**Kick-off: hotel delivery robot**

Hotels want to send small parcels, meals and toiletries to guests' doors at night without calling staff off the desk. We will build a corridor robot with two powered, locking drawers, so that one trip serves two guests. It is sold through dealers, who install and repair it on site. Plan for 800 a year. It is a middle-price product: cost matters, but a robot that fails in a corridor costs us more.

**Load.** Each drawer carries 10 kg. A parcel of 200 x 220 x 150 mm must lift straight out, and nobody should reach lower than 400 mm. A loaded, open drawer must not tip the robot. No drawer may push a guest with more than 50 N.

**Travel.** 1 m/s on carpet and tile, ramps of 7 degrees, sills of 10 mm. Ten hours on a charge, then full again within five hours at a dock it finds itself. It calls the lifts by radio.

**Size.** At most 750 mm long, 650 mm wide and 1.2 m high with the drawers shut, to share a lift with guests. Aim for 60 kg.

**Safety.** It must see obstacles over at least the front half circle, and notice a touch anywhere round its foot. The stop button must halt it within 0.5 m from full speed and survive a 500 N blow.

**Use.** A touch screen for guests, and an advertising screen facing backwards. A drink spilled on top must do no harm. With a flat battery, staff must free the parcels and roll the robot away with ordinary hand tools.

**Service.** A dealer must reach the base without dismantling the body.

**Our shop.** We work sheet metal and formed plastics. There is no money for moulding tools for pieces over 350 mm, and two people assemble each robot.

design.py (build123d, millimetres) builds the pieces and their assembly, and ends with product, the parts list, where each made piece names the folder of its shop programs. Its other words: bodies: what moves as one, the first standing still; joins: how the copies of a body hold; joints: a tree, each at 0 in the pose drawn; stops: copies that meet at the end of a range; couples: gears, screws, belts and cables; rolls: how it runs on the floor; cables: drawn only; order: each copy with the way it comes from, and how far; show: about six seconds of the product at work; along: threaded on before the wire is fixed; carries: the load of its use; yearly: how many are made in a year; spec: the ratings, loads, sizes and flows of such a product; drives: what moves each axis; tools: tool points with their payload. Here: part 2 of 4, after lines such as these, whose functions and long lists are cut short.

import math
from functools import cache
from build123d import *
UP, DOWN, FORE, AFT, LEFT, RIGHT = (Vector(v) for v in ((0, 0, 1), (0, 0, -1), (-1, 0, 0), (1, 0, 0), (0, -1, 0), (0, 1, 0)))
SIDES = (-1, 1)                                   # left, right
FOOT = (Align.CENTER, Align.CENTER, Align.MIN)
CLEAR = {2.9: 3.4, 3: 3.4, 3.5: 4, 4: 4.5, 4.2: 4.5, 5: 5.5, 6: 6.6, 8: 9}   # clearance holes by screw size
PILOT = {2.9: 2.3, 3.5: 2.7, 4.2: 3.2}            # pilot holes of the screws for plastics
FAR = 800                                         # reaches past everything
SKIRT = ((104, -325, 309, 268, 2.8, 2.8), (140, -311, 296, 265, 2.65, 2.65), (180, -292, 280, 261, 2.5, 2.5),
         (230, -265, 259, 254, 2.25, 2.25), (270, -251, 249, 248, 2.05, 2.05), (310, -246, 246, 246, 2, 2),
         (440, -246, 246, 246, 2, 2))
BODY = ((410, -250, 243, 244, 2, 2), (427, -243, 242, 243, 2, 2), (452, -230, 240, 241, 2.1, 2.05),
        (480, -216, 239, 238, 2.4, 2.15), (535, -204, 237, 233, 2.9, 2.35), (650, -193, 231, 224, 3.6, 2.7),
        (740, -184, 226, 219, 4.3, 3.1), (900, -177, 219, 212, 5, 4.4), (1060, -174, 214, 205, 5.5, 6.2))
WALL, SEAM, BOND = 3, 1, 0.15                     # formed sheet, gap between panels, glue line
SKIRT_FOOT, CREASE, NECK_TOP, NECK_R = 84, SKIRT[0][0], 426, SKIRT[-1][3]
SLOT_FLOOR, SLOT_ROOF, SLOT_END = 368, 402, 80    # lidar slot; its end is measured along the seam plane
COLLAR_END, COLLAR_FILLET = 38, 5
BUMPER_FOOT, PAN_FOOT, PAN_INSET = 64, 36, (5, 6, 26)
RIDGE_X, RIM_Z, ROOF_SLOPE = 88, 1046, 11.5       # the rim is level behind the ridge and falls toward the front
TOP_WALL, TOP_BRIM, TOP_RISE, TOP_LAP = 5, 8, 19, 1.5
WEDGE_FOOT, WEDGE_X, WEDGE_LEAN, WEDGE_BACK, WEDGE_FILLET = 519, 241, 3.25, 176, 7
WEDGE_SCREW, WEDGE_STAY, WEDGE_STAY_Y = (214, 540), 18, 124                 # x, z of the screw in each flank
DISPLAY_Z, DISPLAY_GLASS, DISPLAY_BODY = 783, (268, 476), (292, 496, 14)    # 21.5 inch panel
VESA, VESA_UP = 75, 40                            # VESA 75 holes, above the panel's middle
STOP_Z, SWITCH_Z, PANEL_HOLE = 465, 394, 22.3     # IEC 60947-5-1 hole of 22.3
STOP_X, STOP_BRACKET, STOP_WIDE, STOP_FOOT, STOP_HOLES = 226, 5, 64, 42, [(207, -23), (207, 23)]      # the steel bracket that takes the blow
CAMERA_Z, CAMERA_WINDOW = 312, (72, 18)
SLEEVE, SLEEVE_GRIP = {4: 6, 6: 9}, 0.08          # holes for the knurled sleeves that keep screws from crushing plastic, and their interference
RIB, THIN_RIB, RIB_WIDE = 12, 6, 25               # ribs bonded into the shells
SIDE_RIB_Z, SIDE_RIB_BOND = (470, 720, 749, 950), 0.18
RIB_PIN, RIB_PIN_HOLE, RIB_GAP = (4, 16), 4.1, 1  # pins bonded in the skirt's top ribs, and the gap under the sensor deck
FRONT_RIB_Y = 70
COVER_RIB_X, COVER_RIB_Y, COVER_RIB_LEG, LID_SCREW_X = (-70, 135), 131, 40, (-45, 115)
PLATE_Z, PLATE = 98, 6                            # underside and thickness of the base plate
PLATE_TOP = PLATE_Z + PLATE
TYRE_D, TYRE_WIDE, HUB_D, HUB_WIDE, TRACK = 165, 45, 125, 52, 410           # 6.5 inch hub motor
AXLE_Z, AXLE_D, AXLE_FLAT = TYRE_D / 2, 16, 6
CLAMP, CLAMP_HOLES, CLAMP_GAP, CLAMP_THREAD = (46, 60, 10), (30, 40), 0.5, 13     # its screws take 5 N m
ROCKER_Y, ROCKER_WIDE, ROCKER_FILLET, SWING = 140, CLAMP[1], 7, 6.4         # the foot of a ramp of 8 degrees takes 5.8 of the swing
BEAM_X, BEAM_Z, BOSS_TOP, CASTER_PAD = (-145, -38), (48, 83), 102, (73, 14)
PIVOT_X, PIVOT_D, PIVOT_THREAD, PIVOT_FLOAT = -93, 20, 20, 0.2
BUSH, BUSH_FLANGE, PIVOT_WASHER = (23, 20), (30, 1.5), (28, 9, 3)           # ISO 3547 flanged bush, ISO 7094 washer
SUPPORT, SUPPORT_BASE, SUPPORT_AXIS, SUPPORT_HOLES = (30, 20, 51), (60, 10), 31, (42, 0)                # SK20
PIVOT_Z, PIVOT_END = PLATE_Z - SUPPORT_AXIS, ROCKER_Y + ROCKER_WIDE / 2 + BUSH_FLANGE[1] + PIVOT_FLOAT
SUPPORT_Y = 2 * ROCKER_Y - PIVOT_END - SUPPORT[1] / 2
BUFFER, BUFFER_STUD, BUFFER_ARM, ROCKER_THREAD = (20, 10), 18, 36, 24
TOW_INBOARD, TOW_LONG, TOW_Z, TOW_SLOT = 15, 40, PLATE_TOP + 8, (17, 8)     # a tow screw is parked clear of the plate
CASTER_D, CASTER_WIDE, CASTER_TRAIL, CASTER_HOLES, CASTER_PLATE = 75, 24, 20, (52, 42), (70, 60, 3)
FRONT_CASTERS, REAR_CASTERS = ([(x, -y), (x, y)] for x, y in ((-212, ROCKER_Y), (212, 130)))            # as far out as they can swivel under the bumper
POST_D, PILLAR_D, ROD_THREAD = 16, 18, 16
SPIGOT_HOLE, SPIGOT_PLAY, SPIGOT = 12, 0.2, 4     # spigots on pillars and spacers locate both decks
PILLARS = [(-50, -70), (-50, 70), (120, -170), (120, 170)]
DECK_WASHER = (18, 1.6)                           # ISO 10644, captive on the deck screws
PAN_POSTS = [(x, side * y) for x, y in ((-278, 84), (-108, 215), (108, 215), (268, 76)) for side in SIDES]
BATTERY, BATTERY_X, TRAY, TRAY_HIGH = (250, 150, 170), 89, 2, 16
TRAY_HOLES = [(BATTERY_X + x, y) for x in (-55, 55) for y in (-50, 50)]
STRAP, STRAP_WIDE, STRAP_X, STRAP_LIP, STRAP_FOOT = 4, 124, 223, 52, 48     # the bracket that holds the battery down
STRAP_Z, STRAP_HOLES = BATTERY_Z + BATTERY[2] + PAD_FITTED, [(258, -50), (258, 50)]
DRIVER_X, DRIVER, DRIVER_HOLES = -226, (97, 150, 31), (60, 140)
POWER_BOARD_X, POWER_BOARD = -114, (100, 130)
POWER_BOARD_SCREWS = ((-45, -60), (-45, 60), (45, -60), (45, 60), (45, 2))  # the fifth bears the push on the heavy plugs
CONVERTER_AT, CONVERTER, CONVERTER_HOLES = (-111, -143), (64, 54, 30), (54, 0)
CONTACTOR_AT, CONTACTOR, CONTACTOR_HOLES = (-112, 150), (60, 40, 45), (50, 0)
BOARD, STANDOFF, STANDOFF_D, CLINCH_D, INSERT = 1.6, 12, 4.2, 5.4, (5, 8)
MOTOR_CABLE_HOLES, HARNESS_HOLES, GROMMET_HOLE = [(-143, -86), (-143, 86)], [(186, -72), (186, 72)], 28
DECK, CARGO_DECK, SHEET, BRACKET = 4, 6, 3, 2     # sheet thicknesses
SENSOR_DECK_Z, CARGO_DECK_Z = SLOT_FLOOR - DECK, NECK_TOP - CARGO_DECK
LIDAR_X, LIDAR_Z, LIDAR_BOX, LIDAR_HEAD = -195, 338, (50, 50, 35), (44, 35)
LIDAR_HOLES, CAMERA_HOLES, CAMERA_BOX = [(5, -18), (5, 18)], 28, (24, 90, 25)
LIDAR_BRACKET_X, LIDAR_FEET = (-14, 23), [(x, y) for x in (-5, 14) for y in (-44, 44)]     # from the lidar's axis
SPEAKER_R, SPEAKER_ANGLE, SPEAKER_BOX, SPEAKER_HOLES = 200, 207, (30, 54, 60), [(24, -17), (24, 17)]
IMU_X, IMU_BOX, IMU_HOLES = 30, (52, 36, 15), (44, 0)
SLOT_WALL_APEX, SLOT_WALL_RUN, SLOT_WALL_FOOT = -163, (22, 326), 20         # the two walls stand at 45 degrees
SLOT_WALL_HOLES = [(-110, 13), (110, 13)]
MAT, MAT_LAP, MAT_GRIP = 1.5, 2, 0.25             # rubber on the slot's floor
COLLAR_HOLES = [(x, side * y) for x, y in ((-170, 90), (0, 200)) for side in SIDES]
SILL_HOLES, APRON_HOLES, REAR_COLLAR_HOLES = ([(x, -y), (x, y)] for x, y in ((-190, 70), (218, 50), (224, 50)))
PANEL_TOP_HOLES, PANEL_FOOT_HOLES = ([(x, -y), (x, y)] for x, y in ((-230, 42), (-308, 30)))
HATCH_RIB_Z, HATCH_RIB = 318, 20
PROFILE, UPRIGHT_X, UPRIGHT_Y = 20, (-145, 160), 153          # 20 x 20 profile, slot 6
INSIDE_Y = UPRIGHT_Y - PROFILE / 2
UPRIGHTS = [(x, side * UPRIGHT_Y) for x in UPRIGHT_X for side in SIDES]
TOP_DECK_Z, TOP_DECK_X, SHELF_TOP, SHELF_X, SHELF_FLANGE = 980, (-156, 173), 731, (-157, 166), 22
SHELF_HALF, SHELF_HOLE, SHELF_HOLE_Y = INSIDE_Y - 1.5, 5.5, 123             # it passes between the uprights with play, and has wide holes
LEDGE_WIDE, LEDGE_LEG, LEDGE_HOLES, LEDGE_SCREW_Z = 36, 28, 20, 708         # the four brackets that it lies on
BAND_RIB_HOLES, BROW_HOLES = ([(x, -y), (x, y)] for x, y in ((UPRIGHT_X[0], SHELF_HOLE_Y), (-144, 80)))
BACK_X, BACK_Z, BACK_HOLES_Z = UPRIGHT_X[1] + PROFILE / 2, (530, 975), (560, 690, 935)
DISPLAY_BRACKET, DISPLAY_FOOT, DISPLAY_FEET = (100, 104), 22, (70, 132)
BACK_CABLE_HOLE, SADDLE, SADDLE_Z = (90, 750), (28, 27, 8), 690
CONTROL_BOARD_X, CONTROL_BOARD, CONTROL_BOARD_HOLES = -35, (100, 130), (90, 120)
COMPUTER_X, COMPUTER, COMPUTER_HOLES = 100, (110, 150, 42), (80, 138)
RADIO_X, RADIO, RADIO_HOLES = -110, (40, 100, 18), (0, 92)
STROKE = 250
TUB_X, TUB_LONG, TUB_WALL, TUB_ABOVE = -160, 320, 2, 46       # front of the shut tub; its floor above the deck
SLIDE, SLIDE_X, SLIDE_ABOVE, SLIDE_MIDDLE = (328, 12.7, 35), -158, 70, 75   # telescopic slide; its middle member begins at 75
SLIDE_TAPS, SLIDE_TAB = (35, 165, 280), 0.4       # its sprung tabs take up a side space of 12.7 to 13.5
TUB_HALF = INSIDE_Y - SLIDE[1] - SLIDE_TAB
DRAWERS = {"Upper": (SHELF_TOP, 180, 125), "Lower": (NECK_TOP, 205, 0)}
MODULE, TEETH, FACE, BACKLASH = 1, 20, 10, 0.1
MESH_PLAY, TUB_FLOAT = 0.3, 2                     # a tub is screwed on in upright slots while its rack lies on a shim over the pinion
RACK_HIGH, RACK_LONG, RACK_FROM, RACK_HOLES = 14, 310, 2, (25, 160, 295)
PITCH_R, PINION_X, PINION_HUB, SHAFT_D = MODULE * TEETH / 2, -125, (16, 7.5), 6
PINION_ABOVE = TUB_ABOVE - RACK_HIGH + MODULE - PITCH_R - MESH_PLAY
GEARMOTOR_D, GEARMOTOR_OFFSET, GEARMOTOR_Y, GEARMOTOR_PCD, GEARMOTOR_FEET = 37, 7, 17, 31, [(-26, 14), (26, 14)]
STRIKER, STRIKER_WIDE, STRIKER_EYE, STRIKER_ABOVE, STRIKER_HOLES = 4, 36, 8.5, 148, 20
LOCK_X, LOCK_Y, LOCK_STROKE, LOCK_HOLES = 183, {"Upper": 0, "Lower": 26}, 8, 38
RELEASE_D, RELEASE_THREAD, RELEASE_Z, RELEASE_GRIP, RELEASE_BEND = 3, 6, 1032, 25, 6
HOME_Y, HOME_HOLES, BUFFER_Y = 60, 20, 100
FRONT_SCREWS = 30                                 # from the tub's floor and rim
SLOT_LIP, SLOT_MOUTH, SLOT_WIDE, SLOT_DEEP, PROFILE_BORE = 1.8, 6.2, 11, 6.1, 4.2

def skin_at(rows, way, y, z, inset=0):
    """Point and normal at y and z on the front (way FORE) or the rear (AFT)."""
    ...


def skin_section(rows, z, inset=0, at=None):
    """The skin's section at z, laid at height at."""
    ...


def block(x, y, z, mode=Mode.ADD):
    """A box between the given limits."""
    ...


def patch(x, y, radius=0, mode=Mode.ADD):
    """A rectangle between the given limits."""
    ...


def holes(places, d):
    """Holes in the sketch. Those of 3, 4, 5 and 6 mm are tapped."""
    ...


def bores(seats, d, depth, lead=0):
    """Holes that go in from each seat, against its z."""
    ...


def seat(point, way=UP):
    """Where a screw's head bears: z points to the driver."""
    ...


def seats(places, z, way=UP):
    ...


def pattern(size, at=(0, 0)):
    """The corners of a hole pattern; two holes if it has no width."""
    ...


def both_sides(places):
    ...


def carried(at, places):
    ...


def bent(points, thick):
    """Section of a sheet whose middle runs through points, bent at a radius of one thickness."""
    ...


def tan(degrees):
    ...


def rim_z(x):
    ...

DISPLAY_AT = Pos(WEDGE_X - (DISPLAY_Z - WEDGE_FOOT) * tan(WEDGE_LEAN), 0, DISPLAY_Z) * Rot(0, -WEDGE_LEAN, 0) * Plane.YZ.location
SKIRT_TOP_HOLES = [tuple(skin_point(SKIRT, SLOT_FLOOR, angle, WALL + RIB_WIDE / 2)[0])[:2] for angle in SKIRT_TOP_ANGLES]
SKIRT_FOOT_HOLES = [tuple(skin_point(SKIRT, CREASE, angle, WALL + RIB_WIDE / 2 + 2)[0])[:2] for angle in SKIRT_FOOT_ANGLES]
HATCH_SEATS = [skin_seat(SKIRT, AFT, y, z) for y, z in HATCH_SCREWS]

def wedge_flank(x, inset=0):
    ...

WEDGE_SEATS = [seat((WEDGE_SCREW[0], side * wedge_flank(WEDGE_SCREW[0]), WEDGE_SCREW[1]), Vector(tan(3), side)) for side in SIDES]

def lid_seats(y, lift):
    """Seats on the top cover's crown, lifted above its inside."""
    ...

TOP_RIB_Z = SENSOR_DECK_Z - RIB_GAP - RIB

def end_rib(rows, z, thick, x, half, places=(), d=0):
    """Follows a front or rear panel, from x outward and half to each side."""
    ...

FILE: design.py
def plate(outline, thick):
    with BuildPart() as flat:
        extrude(outline, thick, dir=UP)
    return flat.part


def make_panel_top_rib():
    return plate(end_rib(SKIRT, TOP_RIB_Z, RIB, -221, 56, PANEL_TOP_HOLES, RIB_PIN_HOLE), RIB)


def make_panel_foot_rib():
    return plate(end_rib(SKIRT, PLATE_Z - RIB, RIB, -296, 46, PANEL_FOOT_HOLES, SLEEVE[4]), RIB)


def make_collar_rib():
    return plate(end_rib(SKIRT, SENSOR_DECK_Z - RIB, RIB, 205, 118, REAR_COLLAR_HOLES, PILOT[3.5]), RIB)


def make_apron_rib():
    with BuildPart() as rib:
        with BuildSketch():
            add(end_rib(BODY, NECK_TOP, THIN_RIB, 205, 110, APRON_HOLES, CLEAR[4]))
            patch((0, STOP_X + 2), (-STOP_WIDE / 2 - 3, STOP_WIDE / 2 + 3), 5, Mode.SUBTRACT)       # room for the stop button's bracket
        extrude(amount=THIN_RIB)
    return rib.part


def make_brow_rib():
    return plate(end_rib(BODY, TOP_DECK_Z + DECK, THIN_RIB, -134, 140, BROW_HOLES, CLEAR[4]), THIN_RIB)


def make_hatch_rib():
    with BuildPart() as rib:
        extrude(end_rib(SKIRT, HATCH_RIB_Z, HATCH_RIB, 208, 110), HATCH_RIB, dir=UP)
        bores([Pos(0, 0, -HATCH_RIB_Z) * at for at in HATCH_SEATS[2:]], PILOT[3.5], 15)
    return rib.part


def make_front_band_rib():
    with BuildPart() as rib:
        with BuildSketch():
            add(end_rib(BODY, SHELF_TOP, THIN_RIB, -136, 134, BAND_RIB_HOLES, CLEAR[4]))
            patch((TUB_X, 0), (-108, 108), 6, mode=Mode.SUBTRACT)     # room for the drawer's drive
        extrude(amount=THIN_RIB)
    return rib.part


COVER_RIB_SCREWS = [COVER_RIB_X[0] + COVER_RIB_LEG / 2, COVER_RIB_X[1] - COVER_RIB_LEG / 2]
INSERT_SEATS = [at * Pos(0, 0, -(TOP_WALL + BOND) * Plane(at).z_dir.Z) for at in lid_seats(0, TOP_WALL)]


def make_cover_rib():
    """Stands on the top deck. The top cover is screwed to it from outside."""
    front, rear = COVER_RIB_X
    with BuildPart() as rib:
        with BuildSketch(Plane.XZ):
            Polygon((front, 0), (rear, 0), *[(x, rim_z(x) + TOP_RISE - BOND - TOP_DECK_Z - DECK) for x in (rear, RIDGE_X, front)], align=None)
            patch((front + COVER_RIB_LEG, rear - COVER_RIB_LEG), (-30, 30), 10, mode=Mode.SUBTRACT)
        extrude(amount=RIB / 2, both=True)
        bores([seat((x, 0, 0), DOWN) for x in COVER_RIB_SCREWS], PILOT[3.5], 12)
        bores([Pos(0, 0, -TOP_DECK_Z - DECK) * at for at in INSERT_SEATS], INSERT[0], INSERT[1] + 2)
    return rib.part


def tub_z(drawer):
    return DRAWERS[drawer][0] + TUB_ABOVE


def front_screws(drawer):
    return [(side * FRONT_RIB_Y, z) for side in SIDES for z in (FRONT_SCREWS, DRAWERS[drawer][1] - FRONT_SCREWS)]


def front_rib(drawer):
    """Stands between a drawer's front and its tub."""
    low, high = 8, DRAWERS[drawer][1] - 8
    heights = [low + (high - low) * k / 16 for k in range(17)]
    edge = [(skin_at(BODY, FORE, FRONT_RIB_Y + RIB / 2, tub_z(drawer) + z, WALL + BOND)[0].X - TUB_X, z) for z in heights]
    with BuildPart() as rib:
        with BuildSketch(Plane.XZ):
            with BuildLine():
                Spline(*edge)
                Polyline(edge[-1], (0, high), (0, low), edge[0])
            make_face()
        extrude(amount=RIB / 2, both=True)
        bores([seat((0, 0, z), AFT) for _, z in front_screws(drawer)[:2]], PILOT[3.5], 9)
    return rib.part


def make_upper_front_rib():
    return front_rib("Upper")


def make_lower_front_rib():
    return front_rib("Lower")


# ---------------------------------------------------------------- Chassis
FRONT_CASTER_SCREWS, CASTER_SCREWS = ([hole for at in casters for hole in pattern(CASTER_HOLES, at)] for casters in (FRONT_CASTERS, REAR_CASTERS))
ROCKERS, SUPPORTS = ([(x, side * y) for side in SIDES] for x, y in ((0, ROCKER_Y), (PIVOT_X, SUPPORT_Y)))
SUPPORT_SCREWS = [hole for at in SUPPORTS for hole in pattern(SUPPORT_HOLES, at)]
TOW_SCREWS = [(PIVOT_X + BUFFER_ARM, side * (ROCKER_Y - TOW_INBOARD)) for side in SIDES]
BUFFERS = both_sides([(PIVOT_X - BUFFER_ARM, -ROCKER_Y), (PIVOT_X + BUFFER_ARM, -ROCKER_Y - TOW_INBOARD)])
ROCKER_TIP = FRONT_CASTERS[0][0] - CASTER_HOLES[0] / 2 - 8
POWER_SCREWS = pattern(DRIVER_HOLES, (DRIVER_X, 0)) + pattern(CONVERTER_HOLES, CONVERTER_AT) + pattern(CONTACTOR_HOLES, CONTACTOR_AT)
RIB_FOOT_SCREWS = both_sides(SKIRT_FOOT_HOLES) + PANEL_FOOT_HOLES
POWER_STANDOFFS, CONTROL_STANDOFFS = carried(Pos(POWER_BOARD_X, 0), POWER_BOARD_SCREWS), pattern(CONTROL_BOARD_HOLES, (CONTROL_BOARD_X, 0))


def make_base_plate():
    with BuildPart() as base:
        with BuildSketch():
            add(skin_section(SKIRT, CREASE, WALL + 2.5, 0))
            for side in SIDES:
                patch((-TYRE_D / 2 - 8, TYRE_D / 2 + 8), (side * (TRACK - HUB_WIDE - 6) / 2, side * (TRACK + HUB_WIDE + 8) / 2), 6, Mode.SUBTRACT)
                inner, outer = (side * (ROCKER_Y + way * (ROCKER_WIDE / 2 + 4)) for way in SIDES)        # both ends of a rocker rise through it
                patch((BEAM_X[1], CLAMP[0] / 2 + 6), (inner, side * TRACK / 2), 3, Mode.SUBTRACT)
                patch((ROCKER_TIP - 7, BEAM_X[0]), (inner, outer), 3, Mode.SUBTRACT)
            for x, y in TOW_SCREWS:
                patch((x - TOW_SLOT[0] / 2, 0), (y - TOW_SLOT[1] / 2, y + TOW_SLOT[1] / 2), 3, Mode.SUBTRACT)
            patch((SKIRT[0][2] - 30, FAR / 2), (-40, 40), 8, Mode.SUBTRACT)       # for the charging leads
            holes(CASTER_SCREWS + SUPPORT_SCREWS + STRAP_HOLES, 6)
            holes(PILLARS + PAN_POSTS, CLEAR[6])
            holes(POWER_SCREWS + RIB_FOOT_SCREWS + TRAY_HOLES, 4)
            holes(POWER_STANDOFFS, STANDOFF_D)
            holes(MOTOR_CABLE_HOLES, GROMMET_HOLE)
        extrude(amount=PLATE)
    return base.part


BOSS_FOOT = AXLE_Z - AXLE_FLAT + CLAMP_GAP
CLAMP_TAPS, PAD_TAPS = seats(pattern(CLAMP_HOLES), BOSS_FOOT, DOWN), seats(pattern(CASTER_HOLES, (FRONT_CASTERS[0][0], 0)), PLATE_Z, DOWN)
BEAM_TAPS = seats([(PIVOT_X - BUFFER_ARM, 0), *pattern((0, 2 * TOW_INBOARD), (PIVOT_X + BUFFER_ARM, 0))], BEAM_Z[1])


def rocker_profile():
    """A beam under the base plate, which rises to the caster's pad in front and to the axle's boss behind."""
    (front, rear), (low, high), boss = BEAM_X, BEAM_Z, CLAMP[0] / 2
    knee, pad_top = ROCKER_TIP + CASTER_PAD[0], PLATE_Z + CASTER_PAD[1]
    hollows = [(knee, PLATE_Z), (-boss - 5, BOSS_FOOT), (rear, high), (front, high)]
    with BuildSketch() as profile:
        Polygon((ROCKER_TIP, PLATE_Z), hollows[0], (front + 8, low), (rear - 4, low), hollows[1], (boss, BOSS_FOOT), (boss, BOSS_TOP), (-boss - 3, BOSS_TOP),
                *hollows[2:], (knee + 8, pad_top), (ROCKER_TIP, pad_top), align=None)
        fillet([profile.vertices().sort_by_distance(corner)[0] for corner in hollows], ROCKER_FILLET)
        chamfer(profile.vertices().sort_by_distance((ROCKER_TIP, pad_top))[0], 4)
        with Locations((0, AXLE_Z - AXLE_D / 2)):
            SlotOverall(2 * AXLE_D, AXLE_D + 0.1, rotation=90, mode=Mode.SUBTRACT)     # seat of the motor's axle
    return profile.sketch


def make_rocker():
    """It serves either side; x = 0 is the motor's axle, and z = 0 the floor."""
    with BuildPart() as rocker:
        extrude(Plane.XZ * rocker_profile(), ROCKER_WIDE / 2, both=True)
        bores([seat((PIVOT_X, ROCKER_WIDE / 2, PIVOT_Z), RIGHT)], BUSH[0], ROCKER_WIDE)        # reamed H7
        chamfer([edge for edge in rocker.edges().filter_by(GeomType.CIRCLE) if abs(2 * edge.radius - BUSH[0]) < 0.01], 0.5)
        for taps, deep in ((CLAMP_TAPS, CLAMP_THREAD), (BEAM_TAPS, ROCKER_THREAD)):
            bores(taps, 6, deep)
            bores(taps, 5, deep + 4)
        bores(PAD_TAPS, 6, CASTER_PAD[1])
    return rocker.part


def make_axle_clamp():
    with BuildPart() as clamp:
        with BuildSketch():
            RectangleRounded(*CLAMP[:2], 4)
            holes(pattern(CLAMP_HOLES), CLEAR[6])
        extrude(amount=CLAMP[2])
    return clamp.part


def tapped_ends(long):
    ends = [seat((0, 0, 0), DOWN), seat((0, 0, long))]
    bores(ends, 6, ROD_THREAD)
    bores(ends, 5, ROD_THREAD + 4)


def rod(d, long, spigot=0):
    with BuildPart() as bar:
        Cylinder(d / 2, long, align=FOOT)
        if spigot:
            Cylinder((SPIGOT_HOLE - SPIGOT_PLAY) / 2, long + spigot, align=FOOT)
        rims = bar.edges().filter_by(GeomType.CIRCLE).sort_by(Axis.Z)
        chamfer([rims[0], rims[-1]], 0.5)
    return bar.part


def make_pillar():
    """Its spigot passes through the sensor deck into a spacer."""
    long = SENSOR_DECK_Z - PLATE_TOP
    with BuildPart() as pillar:
        add(rod(PILLAR_D, long, DECK + SPIGOT))
        tapped_ends(long + DECK + SPIGOT)
    return pillar.part


def make_pan_post():
    long = PLATE_Z - PAN_FOOT - WALL
    with BuildPart() as post:
        add(rod(POST_D, long))
        tapped_ends(long)
    return post.part


def make_deck_spacer():
    """It stands over a pillar's spigot, and its own enters the cargo deck."""
    with BuildPart() as spacer:
        add(rod(PILLAR_D, CARGO_DECK_Z - SLOT_FLOOR, SPIGOT))
        Hole(CLEAR[6] / 2)
        bores([seat((0, 0, 0), DOWN)], SPIGOT_HOLE, SPIGOT + 1)
    return spacer.part


def make_battery_tray():
    (long, wide, _), play = BATTERY, 0.8
    with BuildPart() as tray:
        for plane, span, run in ((Plane.YZ, wide, long), (Plane.XZ, long, wide)):
            half = (span + play + TRAY) / 2
            extrude(plane * bent([(-half, TRAY_HIGH), (-half, TRAY / 2), (half, TRAY / 2), (half, TRAY_HIGH)], TRAY), (run + play) / 2 - 3 * TRAY, both=True)
        Box(long + play - 2 * TRAY, wide + play - 2 * TRAY, TRAY, align=FOOT)
        bores(seats([(x - BATTERY_X, y) for x, y in TRAY_HOLES], TRAY), CLEAR[4], TRAY)
    return tray.part


def make_battery_bracket():
    """Its lip holds the battery down in the tray. Its screws lie outside the neck, where a straight driver reaches them once the hatch is off."""
    lip = STRAP_Z - PLATE_TOP + STRAP / 2
    with BuildPart() as bracket:
        extrude(Plane.XZ * bent([(STRAP_FOOT, STRAP / 2), (0, STRAP / 2), (0, lip), (-STRAP_LIP, lip)], STRAP), STRAP_WIDE / 2, both=True)
        bores(seats([(x - STRAP_X, y) for x, y in STRAP_HOLES], STRAP), CLEAR[6], STRAP)
    return bracket.part


def opposite(at, symmetry="y"):
    """The place on the other side, for a piece that is symmetric in its own x, y or z."""
    plane, across = Plane(at), lambda v: Vector(v.X, -v.Y, v.Z)
    return Plane(across(plane.origin), x_dir=across(plane.x_dir) * (-1 if symmetry == "x" else 1),
                 z_dir=across(plane.z_dir) * (-1 if symmetry == "z" else 1)).location


def pair(places, symmetry="y"):
    return [*places, *[opposite(at, symmetry) for at in places]]


SPEAKERS = pair([Rot(0, 0, SPEAKER_ANGLE) * Pos(SPEAKER_R, 0, SENSOR_DECK_Z) * Rot(0, 0, 180)])
SLOT_WALLS = pair([Pos(SLOT_WALL_APEX, 0, SLOT_FLOOR) * Rot(0, 0, -45) * Pos(sum(SLOT_WALL_RUN) / 2, 0)], "x")
SPEAKER_SCREWS = [hole for at in SPEAKERS for hole in carried(at, SPEAKER_HOLES)]
SLOT_WALL_SCREWS = [hole for at in SLOT_WALLS for hole in carried(at, SLOT_WALL_HOLES)]
LIDAR_BRACKET_SCREWS = carried(Pos(LIDAR_X, 0), LIDAR_FEET)
RIB_PINS = both_sides(SKIRT_TOP_HOLES) + PANEL_TOP_HOLES


def make_sensor_deck():
    """Its top is the floor of the lidar slot. The seats of pillars and spacers are masked from the powder."""
    with BuildPart() as deck:
        with BuildSketch():
            Circle(NECK_R - WALL - SEAM / 2)
            with Locations((LIDAR_X, 0)):
                RectangleRounded(LIDAR_BOX[0] + 4, LIDAR_BOX[1] + 4, 4, mode=Mode.SUBTRACT)
            holes(PILLARS, SPIGOT_HOLE)
            holes(HARNESS_HOLES, GROMMET_HOLE)
            holes(RIB_PINS + REAR_COLLAR_HOLES, CLEAR[4])
            holes(SPEAKER_SCREWS + SLOT_WALL_SCREWS + LIDAR_BRACKET_SCREWS, 4)
            holes(pattern(IMU_HOLES, (IMU_X, 0)), 3)
        extrude(amount=DECK)
    return deck.part


def make_slot_mat():
    """Seals the slot's floor round the lidar and over the deck's rim, so that a spill runs off down the outside of the skirt."""
    near, far = SLOT_WALL_RUN[0] * math.cos(math.radians(45)), COLLAR_END - SLOT_WALL_APEX
    edge = [(SLOT_WALL_APEX + near, near), (COLLAR_END, far), (COLLAR_END, NECK_R), (-NECK_R, NECK_R)]
    with BuildPart() as mat:
        with BuildSketch():
            Polygon(*edge, *[(x, -y) for x, y in edge[::-1]], align=None)
            Circle(NECK_R - WALL + MAT_LAP, mode=Mode.INTERSECT)
            with Locations((LIDAR_X, 0)):
                RectangleRounded(LIDAR_BOX[0] - 2 * MAT_GRIP, LIDAR_BOX[1] - 2 * MAT_GRIP, 4, mode=Mode.SUBTRACT)
        extrude(amount=MAT)
    return mat.part


def make_slot_wall():
    """Closes the back of the lidar slot."""
    with BuildPart() as wall:
        extrude(Plane.YZ * bent([(BRACKET / 2, SLOT_ROOF - SLOT_FLOOR - SEAM / 2), (BRACKET / 2, BRACKET / 2), (SLOT_WALL_FOOT, BRACKET / 2)], BRACKET),
                (SLOT_WALL_RUN[1] - SLOT_WALL_RUN[0]) / 2, both=True)
        bores(seats(SLOT_WALL_HOLES, BRACKET), CLEAR[4], BRACKET)
    return wall.part


CAMERA_BACK = LIDAR_BRACKET_X[0] - 2 * BRACKET


def make_lidar_bracket():
    """Hangs under the sensor deck; its front flange carries the depth camera. z = 0 is the lidar's seat."""
    front, rear = LIDAR_BRACKET_X
    leg, foot, floor = LIDAR_BOX[1] / 2 + 1.5 * BRACKET, LIDAR_FEET[1][1] + 9, -BRACKET / 2
    top, camera = SENSOR_DECK_Z - LIDAR_Z - BRACKET / 2, CAMERA_Z - LIDAR_Z
    with BuildPart() as bracket:
        extrude(Plane.YZ.offset(front) * bent([(-foot, top), (-leg, top), (-leg, floor), (leg, floor), (leg, top), (foot, top)], BRACKET), rear - front, dir=AFT)
        extrude(Plane.XZ * bent([(0, floor), (CAMERA_BACK + BRACKET / 2, floor), (CAMERA_BACK + BRACKET / 2, camera - 10)], BRACKET), 21, both=True)
        bores(seats(LIDAR_FEET, top + BRACKET / 2), CLEAR[4], BRACKET)
        bores(seats(LIDAR_HOLES, 0), CLEAR[3], BRACKET)
        bores([seat((CAMERA_BACK, side * CAMERA_HOLES / 2, camera), FORE) for side in SIDES], CLEAR[3], BRACKET)
    return bracket.part


# ---------------------------------------------------------------- Upper frame
GEARMOTOR_X = PINION_X + GEARMOTOR_OFFSET
GEARMOTOR_SCREWS = carried(Pos(GEARMOTOR_X, GEARMOTOR_Y), GEARMOTOR_FEET)
GEARMOTOR_FACE = [(GEARMOTOR_OFFSET + GEARMOTOR_PCD / 2 * math.cos(a), GEARMOTOR_PCD / 2 * math.sin(a)) for a in map(math.radians, (30, 150, 210, 330))]
COVER_SCREWS = [(x, side * COVER_RIB_Y) for x in COVER_RIB_SCREWS for side in SIDES]
COMPUTER_SCREWS, RADIO_SCREWS = pattern(COMPUTER_HOLES, (COMPUTER_X, 0)), pattern(RADIO_HOLES, (RADIO_X, 0))
DISPLAY_BACK = -WALL - BOND - DISPLAY_BODY[2]
VESA_AT = DISPLAY_AT * Pos(0, VESA_UP, DISPLAY_BACK)
VESA_Z = round(VESA_AT.position.Z)
DISPLAY_SCREWS, STAY_SCREWS = pattern(DISPLAY_FEET, (0, VESA_Z)), [(side * WEDGE_STAY_Y, WEDGE_SCREW[1]) for side in SIDES]
LEDGES = [Pos(x + way * LEDGE_HOLES / 2, 0) * Rot(0, 0, 90 - 90 * side) for x, way in zip(UPRIGHT_X, (1, -1)) for side in SIDES]
SHELF_SCREWS = [(x + way * LEDGE_HOLES, side * SHELF_HOLE_Y) for x, way in zip(UPRIGHT_X, (1, -1)) for side in SIDES]


def make_cargo_deck():
    with BuildPart() as deck:
        with BuildSketch():
            Circle(NECK_R - 2 * WALL - SEAM)
            holes(PILLARS, SPIGOT_HOLE)
            holes(UPRIGHTS, CLEAR[5])
            holes(HARNESS_HOLES, GROMMET_HOLE)
            holes(COLLAR_HOLES + SILL_HOLES + APRON_HOLES + STOP_HOLES + GEARMOTOR_SCREWS, 4)
        extrude(amount=CARGO_DECK)
    return deck.part


def make_stop_bracket():
    """Carries the stop button on the cargo deck, free of the apron; x = 0 is the button's seat."""
    middle, axis = STOP_BRACKET / 2, STOP_Z - NECK_TOP
    with BuildPart() as bracket:
        extrude(Plane.XZ * bent([(-STOP_FOOT, middle), (-middle, middle), (-middle, axis + 22)], STOP_BRACKET), STOP_WIDE / 2, both=True)
        bores([seat((0, 0, axis), AFT)], PANEL_HOLE, STOP_BRACKET)
        bores(seats(carried(Pos(-STOP_X, 0), STOP_HOLES), STOP_BRACKET), CLEAR[4], STOP_BRACKET)
    return bracket.part


def t_slot():
    """Section of a slot in the face x = 0 of the profile, which lies toward -x."""
    mouth, wide = SLOT_MOUTH / 2, SLOT_WIDE / 2
    half = [(0, mouth), (-SLOT_LIP, mouth), (-SLOT_LIP, wide), (-SLOT_LIP - 1.6, wide), (-SLOT_DEEP, mouth - 0.3)]
    with BuildSketch() as slot:
        Polygon(*half, *[(x, -y) for x, y in half[::-1]], align=None)
    return slot.sketch


def upright_section():
    with BuildSketch() as profile:
        RectangleRounded(PROFILE, PROFILE, 1.5)
        with PolarLocations(PROFILE / 2, 4):
            add(t_slot(), mode=Mode.SUBTRACT)
        Circle(PROFILE_BORE / 2, mode=Mode.SUBTRACT)
    return profile.sketch


SHELL_SCREWS_Z = [z + RIB / 2 for z in SIDE_RIB_Z]
UPRIGHT_HOLES = [seat(way * PROFILE / 2 + UP * (z - NECK_TOP), way)
                 for way, heights in ((RIGHT, (LEDGE_SCREW_Z, *[tub_z(name) + SLIDE_ABOVE for name in DRAWERS])), (AFT, (*SHELL_SCREWS_Z, *BACK_HOLES_Z))) for z in heights]


def make_upright():
    """Holes drilled from its foot give the heights of slides, shelf, back plate and shells."""
    long = TOP_DECK_Z - NECK_TOP
    with BuildPart() as upright:
        extrude(upright_section(), long)
        bores([seat((0, 0, 0), DOWN), seat((0, 0, long))], 5, 16)
        bores(UPRIGHT_HOLES, CLEAR[4], PROFILE)
    return upright.part


def make_shelf_bracket():
    """One screw holds it to an upright, and the shelf keeps it from turning; its holes are paired so that it serves every corner. z = 0 is its top."""
    middle, along = SHEET / 2, [x for x, _ in pattern((LEDGE_HOLES, 0))]
    with BuildPart() as bracket:
        extrude(Plane.YZ * bent([(-LEDGE_LEG, -middle), (-middle, -middle), (-middle, -LEDGE_LEG)], SHEET), LEDGE_WIDE / 2, both=True)
        bores([seat((x, SHELF_HOLE_Y - INSIDE_Y, 0)) for x in along], 4, SHEET)
        bores([seat((x, 0, LEDGE_SCREW_Z - SHELF_TOP + SHEET), RIGHT) for x in along], 4, SHEET)
    return bracket.part


def make_shelf():
    """Parts the two drawer bays; z = 0 is its top."""
    front, rear = SHELF_X
    half = SHELF_HALF - SHEET / 2
    with BuildPart() as shelf:
        extrude(Plane.YZ.offset(front) * bent([(-half, SHELF_FLANGE), (-half, -SHEET / 2), (half, -SHEET / 2), (half, SHELF_FLANGE)], SHEET), rear - front, dir=AFT)
        bores(seats(SHELF_SCREWS + BAND_RIB_HOLES, 0), SHELF_HOLE, SHEET)
        bores(seats(GEARMOTOR_SCREWS, 0), CLINCH_D, SHEET)
    return shelf.part


def make_top_deck():
    half = UPRIGHT_Y + PROFILE / 2
    with BuildPart() as deck:
        with BuildSketch():
            patch(TOP_DECK_X, (-half, half), 3)
            holes(UPRIGHTS, CLEAR[5])
            holes(COVER_SCREWS, CLEAR[4])
            holes(BROW_HOLES + COMPUTER_SCREWS, 4)
            holes(RADIO_SCREWS, 3)
            holes(CONTROL_STANDOFFS, STANDOFF_D)
        extrude(amount=DECK)
    return deck.part


BACK_SCREWS = [(side * UPRIGHT_Y, z) for side in SIDES for z in BACK_HOLES_Z]
LOCK_RISE, LOCK_HIGH, LOCK_TAIL = 5, 38, 42       # above the striker
LOCK_SCREWS = [hole for name in DRAWERS for hole in pattern((LOCK_HOLES, 0), (LOCK_Y[name], tub_z(name) + STRIKER_ABOVE + LOCK_RISE + LOCK_HIGH / 2))]
HOMES = [(-HOME_Y, tub_z(name) + STRIKER_ABOVE) for name in DRAWERS]

HOME_SCREWS = [hole for at in HOMES for hole in pattern((0, HOME_HOLES), at)]


def make_back_plate():
    """Braces the rear uprights; carries the locks, the drawers' sensors and the display."""
    half = UPRIGHT_Y + PROFILE / 2
    with BuildPart() as back:
        with BuildSketch(Plane.YZ):
            patch((-half, half), BACK_Z, 5)
            holes(BACK_SCREWS, CLEAR[4])
            holes(DISPLAY_SCREWS, CLINCH_D)
            holes(pattern((VESA, VESA), (0, VESA_Z - 2)), 14)     # for the driver
            holes([(side * UPRIGHT_Y, z) for side in SIDES for z in SHELL_SCREWS_Z[1:]], 11)      # round the heads of the shells' screws
            holes(LOCK_SCREWS + HOME_SCREWS + STAY_SCREWS, 3)
            holes(HOMES, 9)
            holes([BACK_CABLE_HOLE], GROMMET_HOLE)
            with Locations(*[(LOCK_Y[name], tub_z(name) + STRIKER_ABOVE - STRIKER / 2) for name in DRAWERS]):
                RectangleRounded(STRIKER_WIDE + 8, STRIKER + 7, 2, mode=Mode.SUBTRACT)
        extrude(amount=SHEET)
    return back.part


def make_display_bracket():
    """Its face leans as the display does; its feet lie on x = 0, and z = 0 is the middle of the VESA holes."""
    wide, high = DISPLAY_BRACKET
    at = Pos(-BACK_X - SHEET, 0, -VESA_Z) * VESA_AT
    face = lambda z: at.position.X - BRACKET / 2 / math.cos(math.radians(WEDGE_LEAN)) - (z - at.position.Z) * tan(WEDGE_LEAN)
    foot, knee = BRACKET / 2, high / 2
    with BuildPart() as bracket:
        extrude(Plane.XZ * bent([(foot, -knee - DISPLAY_FOOT), (foot, -knee), (face(-knee), -knee), (face(knee), knee), (foot, knee),
                                 (foot, knee + DISPLAY_FOOT)], BRACKET), wide / 2, both=True)
        bores([at * Pos(*hole) for hole in pattern((VESA, VESA))], CLEAR[4], 2 * BRACKET, 1)
        bores([seat((BRACKET, y, z), AFT) for y, z in pattern(DISPLAY_FEET)], CLEAR[4], BRACKET)
        bores([seat((LOCK_X - BACK_X - SHEET, LOCK_Y["Lower"], high))], RELEASE_D + 2, 2 * high)       # guides the lower lock's release rod
    return bracket.part


def make_wedge_stay():
    """Ties a flank of the wedge to the back plate; the origin lies under its foot screw. Turned over, it serves the left side."""
    foot, tip = BRACKET / 2, WEDGE_SCREW[0] + 6 - BACK_X - SHEET
    flank = lambda x: wedge_flank(BACK_X + SHEET + x, WALL + foot) - WEDGE_STAY_Y
    with BuildPart() as stay:
        extrude(bent([(foot, -8), (foot, flank(foot)), (tip, flank(tip))], BRACKET), WEDGE_STAY / 2, both=True)
        bores([seat((BRACKET, 0, 0), AFT)], CLEAR[3.5], BRACKET)
        bores([Pos(-BACK_X - SHEET, -WEDGE_STAY_Y, -WEDGE_SCREW[1]) * WEDGE_SEATS[1]], 3, 2 * WALL)
    return stay.part


# ---------------------------------------------------------------- Drawers: the origin is the middle of a tub's lower front edge
RACK_SCREWS = [(RACK_FROM + x, 0) for x in RACK_HOLES]


def striker_screws(y=0):
    return pattern((STRIKER_HOLES, 0), (y, STRIKER_ABOVE - 18))


def tub(drawer):
    half, high = TUB_HALF - TUB_WALL / 2, DRAWERS[drawer][1]
    with BuildPart() as trough:
        extrude(Plane.YZ * bent([(-half, high), (-half, TUB_WALL / 2), (half, TUB_WALL / 2), (half, high)], TUB_WALL), TUB_LONG, dir=AFT)
        with BuildSketch(Plane.XZ), Locations(*[(SLIDE_X - TUB_X + x, SLIDE_ABOVE) for x in SLIDE_TAPS]):
            SlotCenterToCenter(TUB_FLOAT, CLEAR[4], rotation=90)
        extrude(amount=TUB_HALF, both=True, mode=Mode.SUBTRACT)
        bores(seats(RACK_SCREWS, TUB_WALL), CLEAR[4], TUB_WALL)
    return trough.part


def tub_end(drawer, places, d):
    """Welded into the trough."""
    half = TUB_HALF - TUB_WALL - 0.1
    with BuildPart() as end:
        with BuildSketch(Plane.YZ) as outline:
            patch((-half, half), (TUB_WALL + 0.1, DRAWERS[drawer][1]))
            fillet(outline.vertices().sort_by(Axis.Y)[:2], TUB_WALL)
            holes(places, d)
        extrude(amount=TUB_WALL)
    return end.part


def make_upper_tub():
    return tub("Upper")


def make_lower_tub():
    return tub("Lower")


def make_upper_tub_face():
    return tub_end("Upper", front_screws("Upper"), CLEAR[4])


def make_lower_tub_face():
    return tub_end("Lower", front_screws("Lower"), CLEAR[4])


def make_upper_tub_back():
    return tub_end("Upper", striker_screws(LOCK_Y["Upper"]), CLEAR[4])


def make_lower_tub_back():
    return tub_end("Lower", striker_screws(LOCK_Y["Lower"]), CLEAR[4])


def make_striker():
    """The tongue that a lock's bolt drops into; x = 0 is the tub's back, z = 0 the tongue's top."""
    eye = LOCK_X - TUB_X - TUB_LONG
    with BuildPart() as striker:
        extrude(Plane.XZ * bent([(STRIKER / 2, -26), (STRIKER / 2, -STRIKER / 2), (eye + 11, -STRIKER / 2)], STRIKER), STRIKER_WIDE / 2, both=True)
        bores([seat((eye, 0, 0))], STRIKER_EYE, STRIKER)
        bores([seat((0, y, z - STRIKER_ABOVE), FORE) for y, z in striker_screws()], 4, STRIKER)
    return striker.part


def release_long(drawer):
    return RELEASE_Z - tub_z(drawer) - STRIKER_ABOVE - LOCK_RISE - LOCK_TAIL + RELEASE_THREAD


def release_rod(drawer):
    """Screwed into the tail of a lock's bolt with thread lock. Lifted by its grip, it frees the drawer without power."""
    with BuildPart() as release:
        with BuildLine(Plane.XZ):
            FilletPolyline((0, 0), (0, release_long(drawer)), (RELEASE_GRIP, release_long(drawer)), radius=RELEASE_BEND)
        with BuildSketch():
            Circle(RELEASE_D / 2)
        sweep()
    return release.part


def make_upper_release_rod():
    return release_rod("Upper")


def make_lower_release_rod():
    return release_rod("Lower")


PITCH = math.pi * MODULE
RACK_FIRST_GAP = (PINION_X - TUB_X - RACK_FROM) % PITCH       # a gap stands over the pinion when the drawer is shut


def make_rack():
    """Its back is z = 0, its teeth point down."""
    line, lean = MODULE - RACK_HIGH, tan(20)
    half = lambda z: PITCH / 4 + BACKLASH / 4 - (z - line) * lean
    root, tip = line + 1.25 * MODULE, -RACK_HIGH - 0.1
    with BuildPart() as rack:
        with BuildSketch(Plane.XZ):
            patch((0, RACK_LONG), (-RACK_HIGH, 0))
            with Locations(*[(RACK_FIRST_GAP + k * PITCH, 0) for k in range(int(RACK_LONG / PITCH))]):
                Polygon((-half(tip), tip), (half(tip), tip), (half(root), root), (-half(root), root), align=None, mode=Mode.SUBTRACT)
        extrude(amount=FACE / 2, both=True)
        bores(seats([(x, 0) for x in RACK_HOLES], 0), PILOT[3.5], 9)
    return rack.part


def make_pinion():
    """A tooth stands on +y; the set screw comes from +x."""
    base = PITCH_R * math.cos(math.radians(20))
    involute = lambda r: math.sqrt(max(r / base, 1) ** 2 - 1) - math.acos(min(base / r, 1))
    half = lambda r: (PITCH - BACKLASH) / 4 / PITCH_R + involute(PITCH_R) - involute(r)
    flank = lambda r, side: (side * r * math.sin(half(r)), r * math.cos(half(r)))
    root, tip = PITCH_R - 1.25 * MODULE, PITCH_R + MODULE
    with BuildSketch() as tooth:
        with BuildLine():
            for side in SIDES:
                ThreePointArc(*[flank(r, side) for r in (base, (base + tip) / 2, tip)])
            Line(flank(tip, -1), flank(tip, 1))
            Polyline(flank(base, -1), flank(root - 1, -1), flank(root - 1, 1), flank(base, 1))
        make_face()
    with BuildPart() as pinion:
        Cylinder(PINION_HUB[0] / 2, PINION_HUB[1], align=FOOT)
        with BuildSketch(Plane.XY.offset(PINION_HUB[1])):
            Circle(root)
            with PolarLocations(0, TEETH):
                add(tooth.sketch)
        extrude(amount=FACE)
        Hole(SHAFT_D / 2)
        chamfer([e for e in pinion.edges().filter_by(GeomType.CIRCLE) if abs(e.radius - SHAFT_D / 2) < 0.01 and e.center().Z < 1], 0.4)
        bores([seat((PINION_HUB[0] / 2, 0, PINION_HUB[1] / 2), AFT)], 3, PINION_HUB[0] / 2)
    return pinion.part


def make_motor_bracket():
    """y = 0 is the gearmotor's face, z = 0 the deck, x = 0 the pinion's axis. A tab in front keeps fingers from the pinion."""
    reach, wide = GEARMOTOR_FEET[1][1] + 9, GEARMOTOR_FEET[1][0] + 8
    with BuildPart() as bracket:
        extrude(Plane.YZ.offset(GEARMOTOR_OFFSET) * bent([(-BRACKET / 2, PINION_ABOVE + 16), (-BRACKET / 2, BRACKET / 2), (reach, BRACKET / 2)], BRACKET),
                wide, both=True)
        guard, low, high = GEARMOTOR_OFFSET - wide - 1.5 * BRACKET, 8, TUB_ABOVE - RACK_HIGH - 2
        extrude(Plane.XY.offset(low) * bent([(0, -BRACKET / 2), (guard, -BRACKET / 2), (guard, -40)], BRACKET), high - low, dir=UP)
        bores([seat((0, 0, PINION_ABOVE), RIGHT)], 12.2, BRACKET)
        bores([seat((x, 0, PINION_ABOVE + z), RIGHT) for x, z in GEARMOTOR_FACE], CLEAR[3], BRACKET)
        bores(seats(carried(Pos(GEARMOTOR_OFFSET, 0), GEARMOTOR_FEET), BRACKET), CLEAR[4], BRACKET)
    return bracket.part


def circuit_board(size, places):
    with BuildPart() as board:
        with BuildSketch():
            RectangleRounded(*size, 3)
            holes(places, 3.2)
        extrude(amount=BOARD)
    return board.part


def make_power_board():
    return circuit_board(POWER_BOARD, POWER_BOARD_SCREWS)


def make_control_board():
    return circuit_board(CONTROL_BOARD, pattern(CONTROL_BOARD_HOLES))


# ---------------------------------------------------------------- Bought parts
def turned(points):
    """A solid of revolution about z, from points of radius and height."""
    with BuildPart() as solid:
        with BuildSketch(Plane.XZ):
            Polygon(*points, align=None)
        revolve(axis=Axis.Z)
    return solid.part


def make_ring(outside, inside, high):
    return turned([(inside / 2, 0), (outside / 2, 0), (outside / 2, high), (inside / 2, high)])


def make_flanged_ring(outside, inside, long, flange, thick):
    """The flange stands on z = 0, the sleeve hangs under it."""
    return turned([(inside / 2, -long), (outside / 2, -long), (outside / 2, 0), (flange / 2, 0), (flange / 2, thick), (inside / 2, thick)])


def hex_socket(across, top, deep):
    with BuildSketch(Plane.XY.offset(top)) as socket:
        RegularPolygon(across / 2, 6, major_radius=False)
    extrude(socket.sketch, deep, dir=DOWN, mode=Mode.SUBTRACT)


@cache
def make_button_screw(d, long):
    head, high, key = {3: (5.7, 1.65, 2), 4: (7.6, 2.2, 2.5), 5: (9.5, 2.75, 3), 6: (10.5, 3.3, 4), 8: (14, 4.4, 5)}[d]     # ISO 7380
    with BuildPart() as screw:
        add(turned([(0, -long), (0.39 * d, -long), (d / 2, 0.11 * d - long), (d / 2, 0), (head / 2, 0), (head / 2, 0.15 * high),
                    (0.45 * head, 0.4 * high), (0.42 * d, high), (0, high)]))
        hex_socket(key, high, 0.6 * high)
    return screw.part


@cache
def make_flanged_screw(d, long):
    flange, thick = {4: (9.4, 0.8), 6: (13.6, 1.2)}[d]        # ISO 7380-2
    with BuildPart() as screw:
        add(make_button_screw(d, long))
        Cylinder(flange / 2, thick, align=FOOT)
    return screw.part


@cache
def make_cap_screw(d, long):
    head = 1.5 * d + 1                            # ISO 4762
    with BuildPart() as screw:
        add(turned([(0, -long), (0.4 * d, -long), (d / 2, 0.1 * d - long), (d / 2, 0), (head / 2, 0), (head / 2, 0.9 * d), (0.45 * head, d), (0, d)]))
        hex_socket(d - 1, d, 0.55 * d)
    return screw.part


def make_deck_screw():
    """z = 0 is the underside of its captive washer."""
    with BuildPart() as screw:
        with Locations((0, 0, DECK_WASHER[1])):
            add(make_cap_screw(6, 70))
        Cylinder(DECK_WASHER[0] / 2, DECK_WASHER[1], align=FOOT)
    return screw.part


def make_sleeve(size, long):
    return make_ring(SLEEVE[size] + SLEEVE_GRIP, {4: 4.3, 6: 6.4}[size], long)


@cache
def make_tapping_screw(d, long):
    head, high = 1.9 * d, 0.83 * d
    with BuildPart() as screw:
        add(turned([(0, -long), (0.1 * d, -long), (d / 2, 0.8 * d - long), (d / 2, 0), (head / 2, 0), (head / 2, 0.58 * high), (0.34 * head, high), (0, high)]))
        for turn in (0, 90):
            with Locations((0, 0, high)):
                Box(d, 0.2 * d, high, rotation=(0, 0, turn), mode=Mode.SUBTRACT)
    return screw.part


def make_countersunk_screw():
    with BuildPart() as screw:                    # ISO 10642 M4x12
        add(turned([(0, -12), (1.6, -12), (2, -11.6), (2, -2.48), (4.48, 0), (0, 0)]))
        hex_socket(2.5, 0, 1.9)
    return screw.part


def make_clinch_nut():
    return make_flanged_ring(CLINCH_D, 4, 0.9, 7.9, 2)


def make_set_screw():
    with BuildPart() as screw:                    # ISO 4026 M3x5
        add(turned([(0, -5), (1.15, -5), (1.5, -4.64), (1.5, 0), (0, 0)]))
        hex_socket(1.5, 0, 1.5)
    return screw.part


def make_flange_nut():
    with BuildPart() as nut:                      # DIN 6923 M4
        with BuildSketch():
            RegularPolygon(7 / 2, 6, major_radius=False)
        extrude(amount=4.5)
        Cylinder(10 / 2, 1, align=FOOT)
        Hole(4 / 2)
    return nut.part


def make_rib_pin():
    d, long = RIB_PIN                             # ISO 2338
    with BuildPart() as pin:
        Cylinder(d / 2, long, align=FOOT)
        chamfer(pin.edges().filter_by(GeomType.CIRCLE), 0.4)
    return pin.part


T_NUT_Z = (-0.8, -5)                              # its thread, below the face of the profile


def make_t_nut():
    """z = 0 is the face of the profile, and the slot runs along y."""
    half = [(2.9, T_NUT_Z[0]), (2.9, -SLOT_LIP), (5, -SLOT_LIP), (5, -3.2), (3.2, T_NUT_Z[1])]
    with BuildPart() as nut:
        with BuildSketch(Plane.XZ):
            Polygon(*half[::-1], *[(-x, z) for x, z in half], align=None)
        extrude(amount=5, both=True)
        Hole(4 / 2)
    return nut.part


PIVOT_ENDS = [seat((0, side * PIVOT_END, 0), RIGHT * side) for side in SIDES]
PINCH_SEAT, SLIT = seat((-SUPPORT[0] / 2, 0, -SUPPORT_AXIS - 14.5), FORE), 1.5


def make_pivot_shaft():
    with BuildPart() as shaft:
        Cylinder(PIVOT_D / 2 - 0.01, 2 * PIVOT_END, rotation=(90, 0, 0))
        chamfer(shaft.edges().filter_by(GeomType.CIRCLE), 1)
        bores(PIVOT_ENDS, 8, PIVOT_THREAD)
    return shaft.part


def make_shaft_support():
    """It hangs under z = 0, and a screw across its slit clamps the shaft."""
    (wide, thick, high), (long, base) = SUPPORT, SUPPORT_BASE
    with BuildPart() as support:
        with BuildSketch(Plane.XZ):
            patch((-long / 2, long / 2), (-base, 0))
            patch((-wide / 2, wide / 2), (-high, 0))
            holes([(0, -SUPPORT_AXIS)], PIVOT_D)
            patch((-SLIT / 2, SLIT / 2), (-high, -SUPPORT_AXIS), mode=Mode.SUBTRACT)
        extrude(amount=thick / 2, both=True)
        bores(seats(pattern(SUPPORT_HOLES), 0), CLEAR[6], base)
        bores([PINCH_SEAT], CLEAR[5], wide / 2)
        bores([PINCH_SEAT], 5, wide)
    return support.part


def make_pivot_bush():
    return make_flanged_ring(BUSH[0] + 0.06, PIVOT_D + 0.05, BUSH[1], *BUSH_FLANGE)


def make_tow_screw():
    """A DIN 6336 star knob; a nylon patch on its thread keeps it where it is set."""
    with BuildPart() as screw:
        add(turned([(0, -TOW_LONG), (2.4, -TOW_LONG), (3, 0.6 - TOW_LONG), (3, 0), (8, 0), (8, 13), (20, 15), (20, 23), (18, 25), (0, 25)]))
        with Locations((0, 0, 13)), PolarLocations(22, 7):
            Cylinder(6, 12, align=FOOT, mode=Mode.SUBTRACT)
    return screw.part


def make_panel_nut(bore=22, across=26, high=5):
    with BuildPart() as nut:
        with BuildSketch():
            RegularPolygon(across / 2, 6, major_radius=False)
            Circle(bore / 2, mode=Mode.SUBTRACT)
        extrude(amount=high)
    return nut.part


HUB_BEARING, HUB_BEARING_Z, AIR_GAP_D = (35, 17, 10), 14, 104      # 6003-2RS
HUB_BRAKE = (66, 22, 26)                          # the brake, inside the stator's ring
AXLE_END = ROCKER_Y - ROCKER_WIDE / 2 - 2 - TRACK / 2


def make_hub_stator():
    shoulder, journal = ROCKER_Y + ROCKER_WIDE / 2 - TRACK / 2, HUB_BEARING[1] / 2 - 0.03
    with BuildPart() as stator:
        add(turned([(4.5, AXLE_END), (AXLE_D / 2, AXLE_END), (AXLE_D / 2, shoulder), (10, shoulder), (10, -HUB_WIDE / 2 + 1), (journal, -HUB_WIDE / 2 + 1),
                    (journal, -HUB_BEARING_Z + 0.1), (11, -HUB_BEARING_Z + 0.1), (11, -2), (34, -2), (34, -12), (AIR_GAP_D / 2, -12), (AIR_GAP_D / 2, 12), (34, 12),
                    (34, 2), (11, 2), (11, HUB_BEARING_Z - 0.1), (journal, HUB_BEARING_Z - 0.1), (journal, HUB_BEARING_Z + 8), (0, HUB_BEARING_Z + 8), (0, -8), (4.5, -8)]))
        with Locations((0, 0, -HUB_BRAKE[2] / 2)):
            add(make_ring(*HUB_BRAKE))
        with PolarLocations(AIR_GAP_D / 2, 27):
            Box(22, 3, 24, mode=Mode.SUBTRACT)
        block((-AXLE_D, AXLE_D), (-AXLE_D, -AXLE_FLAT), (AXLE_END, shoulder), Mode.SUBTRACT)
    return stator.part


def make_hub_rotor():
    side, seat_r, inner, gap = HUB_WIDE / 2, HUB_BEARING[0] / 2, HUB_BEARING_Z + HUB_BEARING[2], AIR_GAP_D / 2 + 0.6
    with BuildPart() as rotor:
        add(turned([(10.5, -side), (HUB_D / 2 - 4, -side), (HUB_D / 2, 3 - side), (HUB_D / 2, side - 3), (HUB_D / 2 - 4, side), (0, side), (0, inner), (seat_r, inner),
                    (seat_r, HUB_BEARING_Z), (seat_r + 5, HUB_BEARING_Z), (seat_r + 8, side - 4), (gap, side - 4), (gap, 4 - side), (seat_r + 8, 4 - side),
                    (seat_r + 5, -HUB_BEARING_Z), (seat_r, -HUB_BEARING_Z), (seat_r, -inner), (10.5, -inner)]))
        with Locations((0, 0, side)), PolarLocations(38, 6):
            Cylinder(11, 3, mode=Mode.SUBTRACT)
    return rotor.part


def tyre(outside, inside, wide, shoulder):
    with BuildPart() as ring_:
        Cylinder(outside / 2, wide)
        fillet(ring_.edges().filter_by(GeomType.CIRCLE), shoulder)
        Hole(inside / 2)
    return ring_.part


def make_tyre():
    with BuildPart() as tread:
        add(tyre(TYRE_D, HUB_D, TYRE_WIDE, 10))
        with Locations((0, 0, -7), (0, 0, 5)):
            add(make_ring(TYRE_D + 2, TYRE_D - 4, 2), mode=Mode.SUBTRACT)
    return tread.part


RACE_R, RACE_HIGH = 24, 11                        # the caster's swivel


def make_caster_plate():
    """z = 0 is the face that is screwed on."""
    long, wide, thick = CASTER_PLATE
    with BuildPart() as top:
        with BuildSketch():
            RectangleRounded(long, wide, 6)
            holes(pattern(CASTER_HOLES), CLEAR[6])
        extrude(amount=-thick)
        add(turned([(0, -thick), (RACE_R, -thick), (RACE_R, -RACE_HIGH), (6, -RACE_HIGH), (6, -RACE_HIGH - 7.2), (14, -RACE_HIGH - 7.2),
                    (14, -RACE_HIGH - 10), (0, -RACE_HIGH - 10)]))
    return top.part


def make_caster_fork():
    # The balls of the swivel and of the wheel are not drawn
    axle, top, gap = (CASTER_TRAIL, CASTER_D / 2 - PLATE_Z), -RACE_HIGH - 0.1, CASTER_WIDE / 2 + 0.5
    with BuildPart() as fork:
        with BuildSketch(Plane.XZ):
            Polygon((-18, top - 1), (-18, top - 12), (axle[0] - 8, axle[1] - 4), (axle[0] + 9, axle[1]), (18, top - 1), align=None)
            with Locations(axle):
                Circle(9)
        extrude(amount=gap + 3, both=True)
        Box(FAR, 2 * gap, FAR, mode=Mode.SUBTRACT)
        with Locations((0, 0, top - 7)):
            add(make_ring(2 * RACE_R, 12.1, 7))
        with Locations((axle[0], 0, axle[1])):
            Cylinder(4, 2 * gap + 8, rotation=(90, 0, 0))
        with Locations((0, 0, top - 11)):
            Cylinder(14.5, 4, align=FOOT, mode=Mode.SUBTRACT)
    return fork.part


def make_caster_wheel():
    return tyre(CASTER_D, 8.1, CASTER_WIDE, 6)


SLIDE_HOLES = [seat((x - SLIDE_X, SLIDE[1], 0), RIGHT) for x in UPRIGHT_X]
RUNNER_HOLES = [seat((x, -SLIDE_TAB, 0), LEFT) for x in SLIDE_TAPS]
SLIDE_WEB, SLIDE_COLLAR, SLIDE_STOP = 1.5, 4, (3, 10)


def make_slide_rail():
    """The fixed member, with two tapped collars; y = 0 is the runner's face."""
    long, thick, high = SLIDE
    with BuildPart() as rail:
        block((0, long), (2, thick), (-high / 2, high / 2))
        block((0, long), (0, thick - SLIDE_WEB), (SLIDE_WEB - high / 2, high / 2 - SLIDE_WEB), Mode.SUBTRACT)
        for x in (0, STROKE + sum(SLIDE_STOP)):
            block((x, x + SLIDE_STOP[0]), (9, thick - SLIDE_WEB), (6, 14))
        with Locations(*[at * Pos(0, 0, -SLIDE_COLLAR) for at in SLIDE_HOLES]):
            Cylinder(4, SLIDE_COLLAR, align=FOOT)
        bores(SLIDE_HOLES, 4, SLIDE_COLLAR)
    return rail.part


def make_slide_runner():
    long, half = SLIDE[0] - 18, SLIDE[2] / 2 - SLIDE_WEB - 0.1
    with BuildPart() as runner:
        with BuildSketch(Plane.XZ):
            patch((0, long), (-12.5, 12.5), 4)
        extrude(amount=-7)
        block((SLIDE_MIDDLE, long), (2.5, 8.5), (-half, half))
        block((2, SLIDE_MIDDLE), (4, 9), (-10, 10), Mode.SUBTRACT)
        block((SLIDE_MIDDLE, long), (7, 9), (-4.5, 4.5), Mode.SUBTRACT)
        block((STROKE + SLIDE_STOP[0], STROKE + sum(SLIDE_STOP)), (8.5, 10.8), (6, 14))
        with Locations(*[at * Pos(0, 0, -SLIDE_TAB) for at in RUNNER_HOLES]):
            Cylinder(6, SLIDE_TAB, align=FOOT)
        bores(RUNNER_HOLES, 4, 9)
    return runner.part


def make_gearmotor():
    """z = 0 is its face, the shaft is on z."""
    with BuildPart() as motor:
        with Locations((GEARMOTOR_OFFSET, 0)):
            add(turned([(0, 0), (0, -70), (16, -70), (17, -69), (17, -55), (17.5, -55), (17.5, -24), (GEARMOTOR_D / 2, -24), (GEARMOTOR_D / 2, 0)]))
        Cylinder(6, 4, align=FOOT)
        bores(seats([(0, 0)], 4), SHAFT_D + 0.05, 16)
        bores(seats([(0, 0)], -6), 10.1, 3.2)
        bores(seats(GEARMOTOR_FACE, 0), 3, 6)
    return motor.part


def make_gearmotor_shaft():
    r = SHAFT_D / 2 - 0.015
    with BuildPart() as shaft:
        add(turned([(0, -11.8), (r, -11.8), (r, -9.1), (5, -9.1), (5, -6.1), (r, -6.1), (r, 21), (r - 0.5, 21.5), (0, 21.5)]))
        block((SHAFT_D / 2 - 0.5, SHAFT_D), (-SHAFT_D, SHAFT_D), (5, 22), Mode.SUBTRACT)
    return shaft.part


def make_lock_solenoid():
    """Open frame with its coil; the bolt runs on z."""
    back = BACK_X + SHEET - LOCK_X
    with BuildPart() as solenoid:
        block((back, -back), (-13, 13), (0, LOCK_HIGH))
        block((back + 2, FAR), (-11, 11), (2, LOCK_HIGH - 2), Mode.SUBTRACT)
        Cylinder(9.5, LOCK_HIGH, align=FOOT)
        block((back, back + BRACKET), (-LOCK_HOLES / 2 - 5, LOCK_HOLES / 2 + 5), (LOCK_HIGH / 2 - 8, LOCK_HIGH / 2 + 8))
        bores([seat((back, side * LOCK_HOLES / 2, LOCK_HIGH / 2), FORE) for side in SIDES], CLEAR[3], BRACKET)
        bores([seat((0, 0, 0), DOWN)], 6.1, LOCK_HIGH)
        bores([seat((0, 0, 2), DOWN)], 10.2, LOCK_STROKE + 2)
    return solenoid.part


def make_lock_bolt():
    """Its slant faces the front, so that a drawer pushed shut without power latches."""
    # The unit's return spring and the flat that keeps its bolt from turning are not drawn
    with BuildPart() as bolt:
        add(turned([(0, -11), (3, -11), (3, 2), (5, 2), (5, 4), (3, 4), (3, LOCK_TAIL), (0, LOCK_TAIL)]))
        bores(seats([(0, 0)], LOCK_TAIL), RELEASE_D, RELEASE_THREAD + 2)
        split(bisect_by=Plane((2.8, 0, -11), z_dir=(1.2, 0, 1)), keep=Keep.TOP)
    return bolt.part


def cased(size, flange, places, d, ears="x"):
    """A case on z = 0 with a mounting flange 3 thick, which stands out along x or y."""
    long, wide, high = size
    with BuildPart() as case:
        with BuildSketch():
            RectangleRounded(long, wide, 3)
            holes(pattern(places), CLEAR[d])
        extrude(amount=3)
        with BuildSketch():
            RectangleRounded(long - 2 * flange * (ears == "x"), wide - 2 * flange * (ears == "y"), 3)
        extrude(amount=high)
    return case.part


def finned(case, count, pitch, long, top):
    with BuildPart() as cooled:
        add(case)
        with Locations((0, 0, top)), GridLocations(0, pitch, 1, count):
            Box(long, pitch / 2, 10, mode=Mode.SUBTRACT)
    return cooled.part


def make_wheel_driver():
    with BuildPart() as driver:
        add(finned(cased(DRIVER, 10, DRIVER_HOLES, 4, "y"), 12, 10, DRIVER[0] - 40, DRIVER[2]))
        with Locations((DRIVER[0] / 2 - 9, 0, DRIVER[2])), GridLocations(0, 32, 1, 4):
            Box(12, 26, 8, align=FOOT)             # keyed plugs: left motor, supply, CAN, right motor
    return driver.part
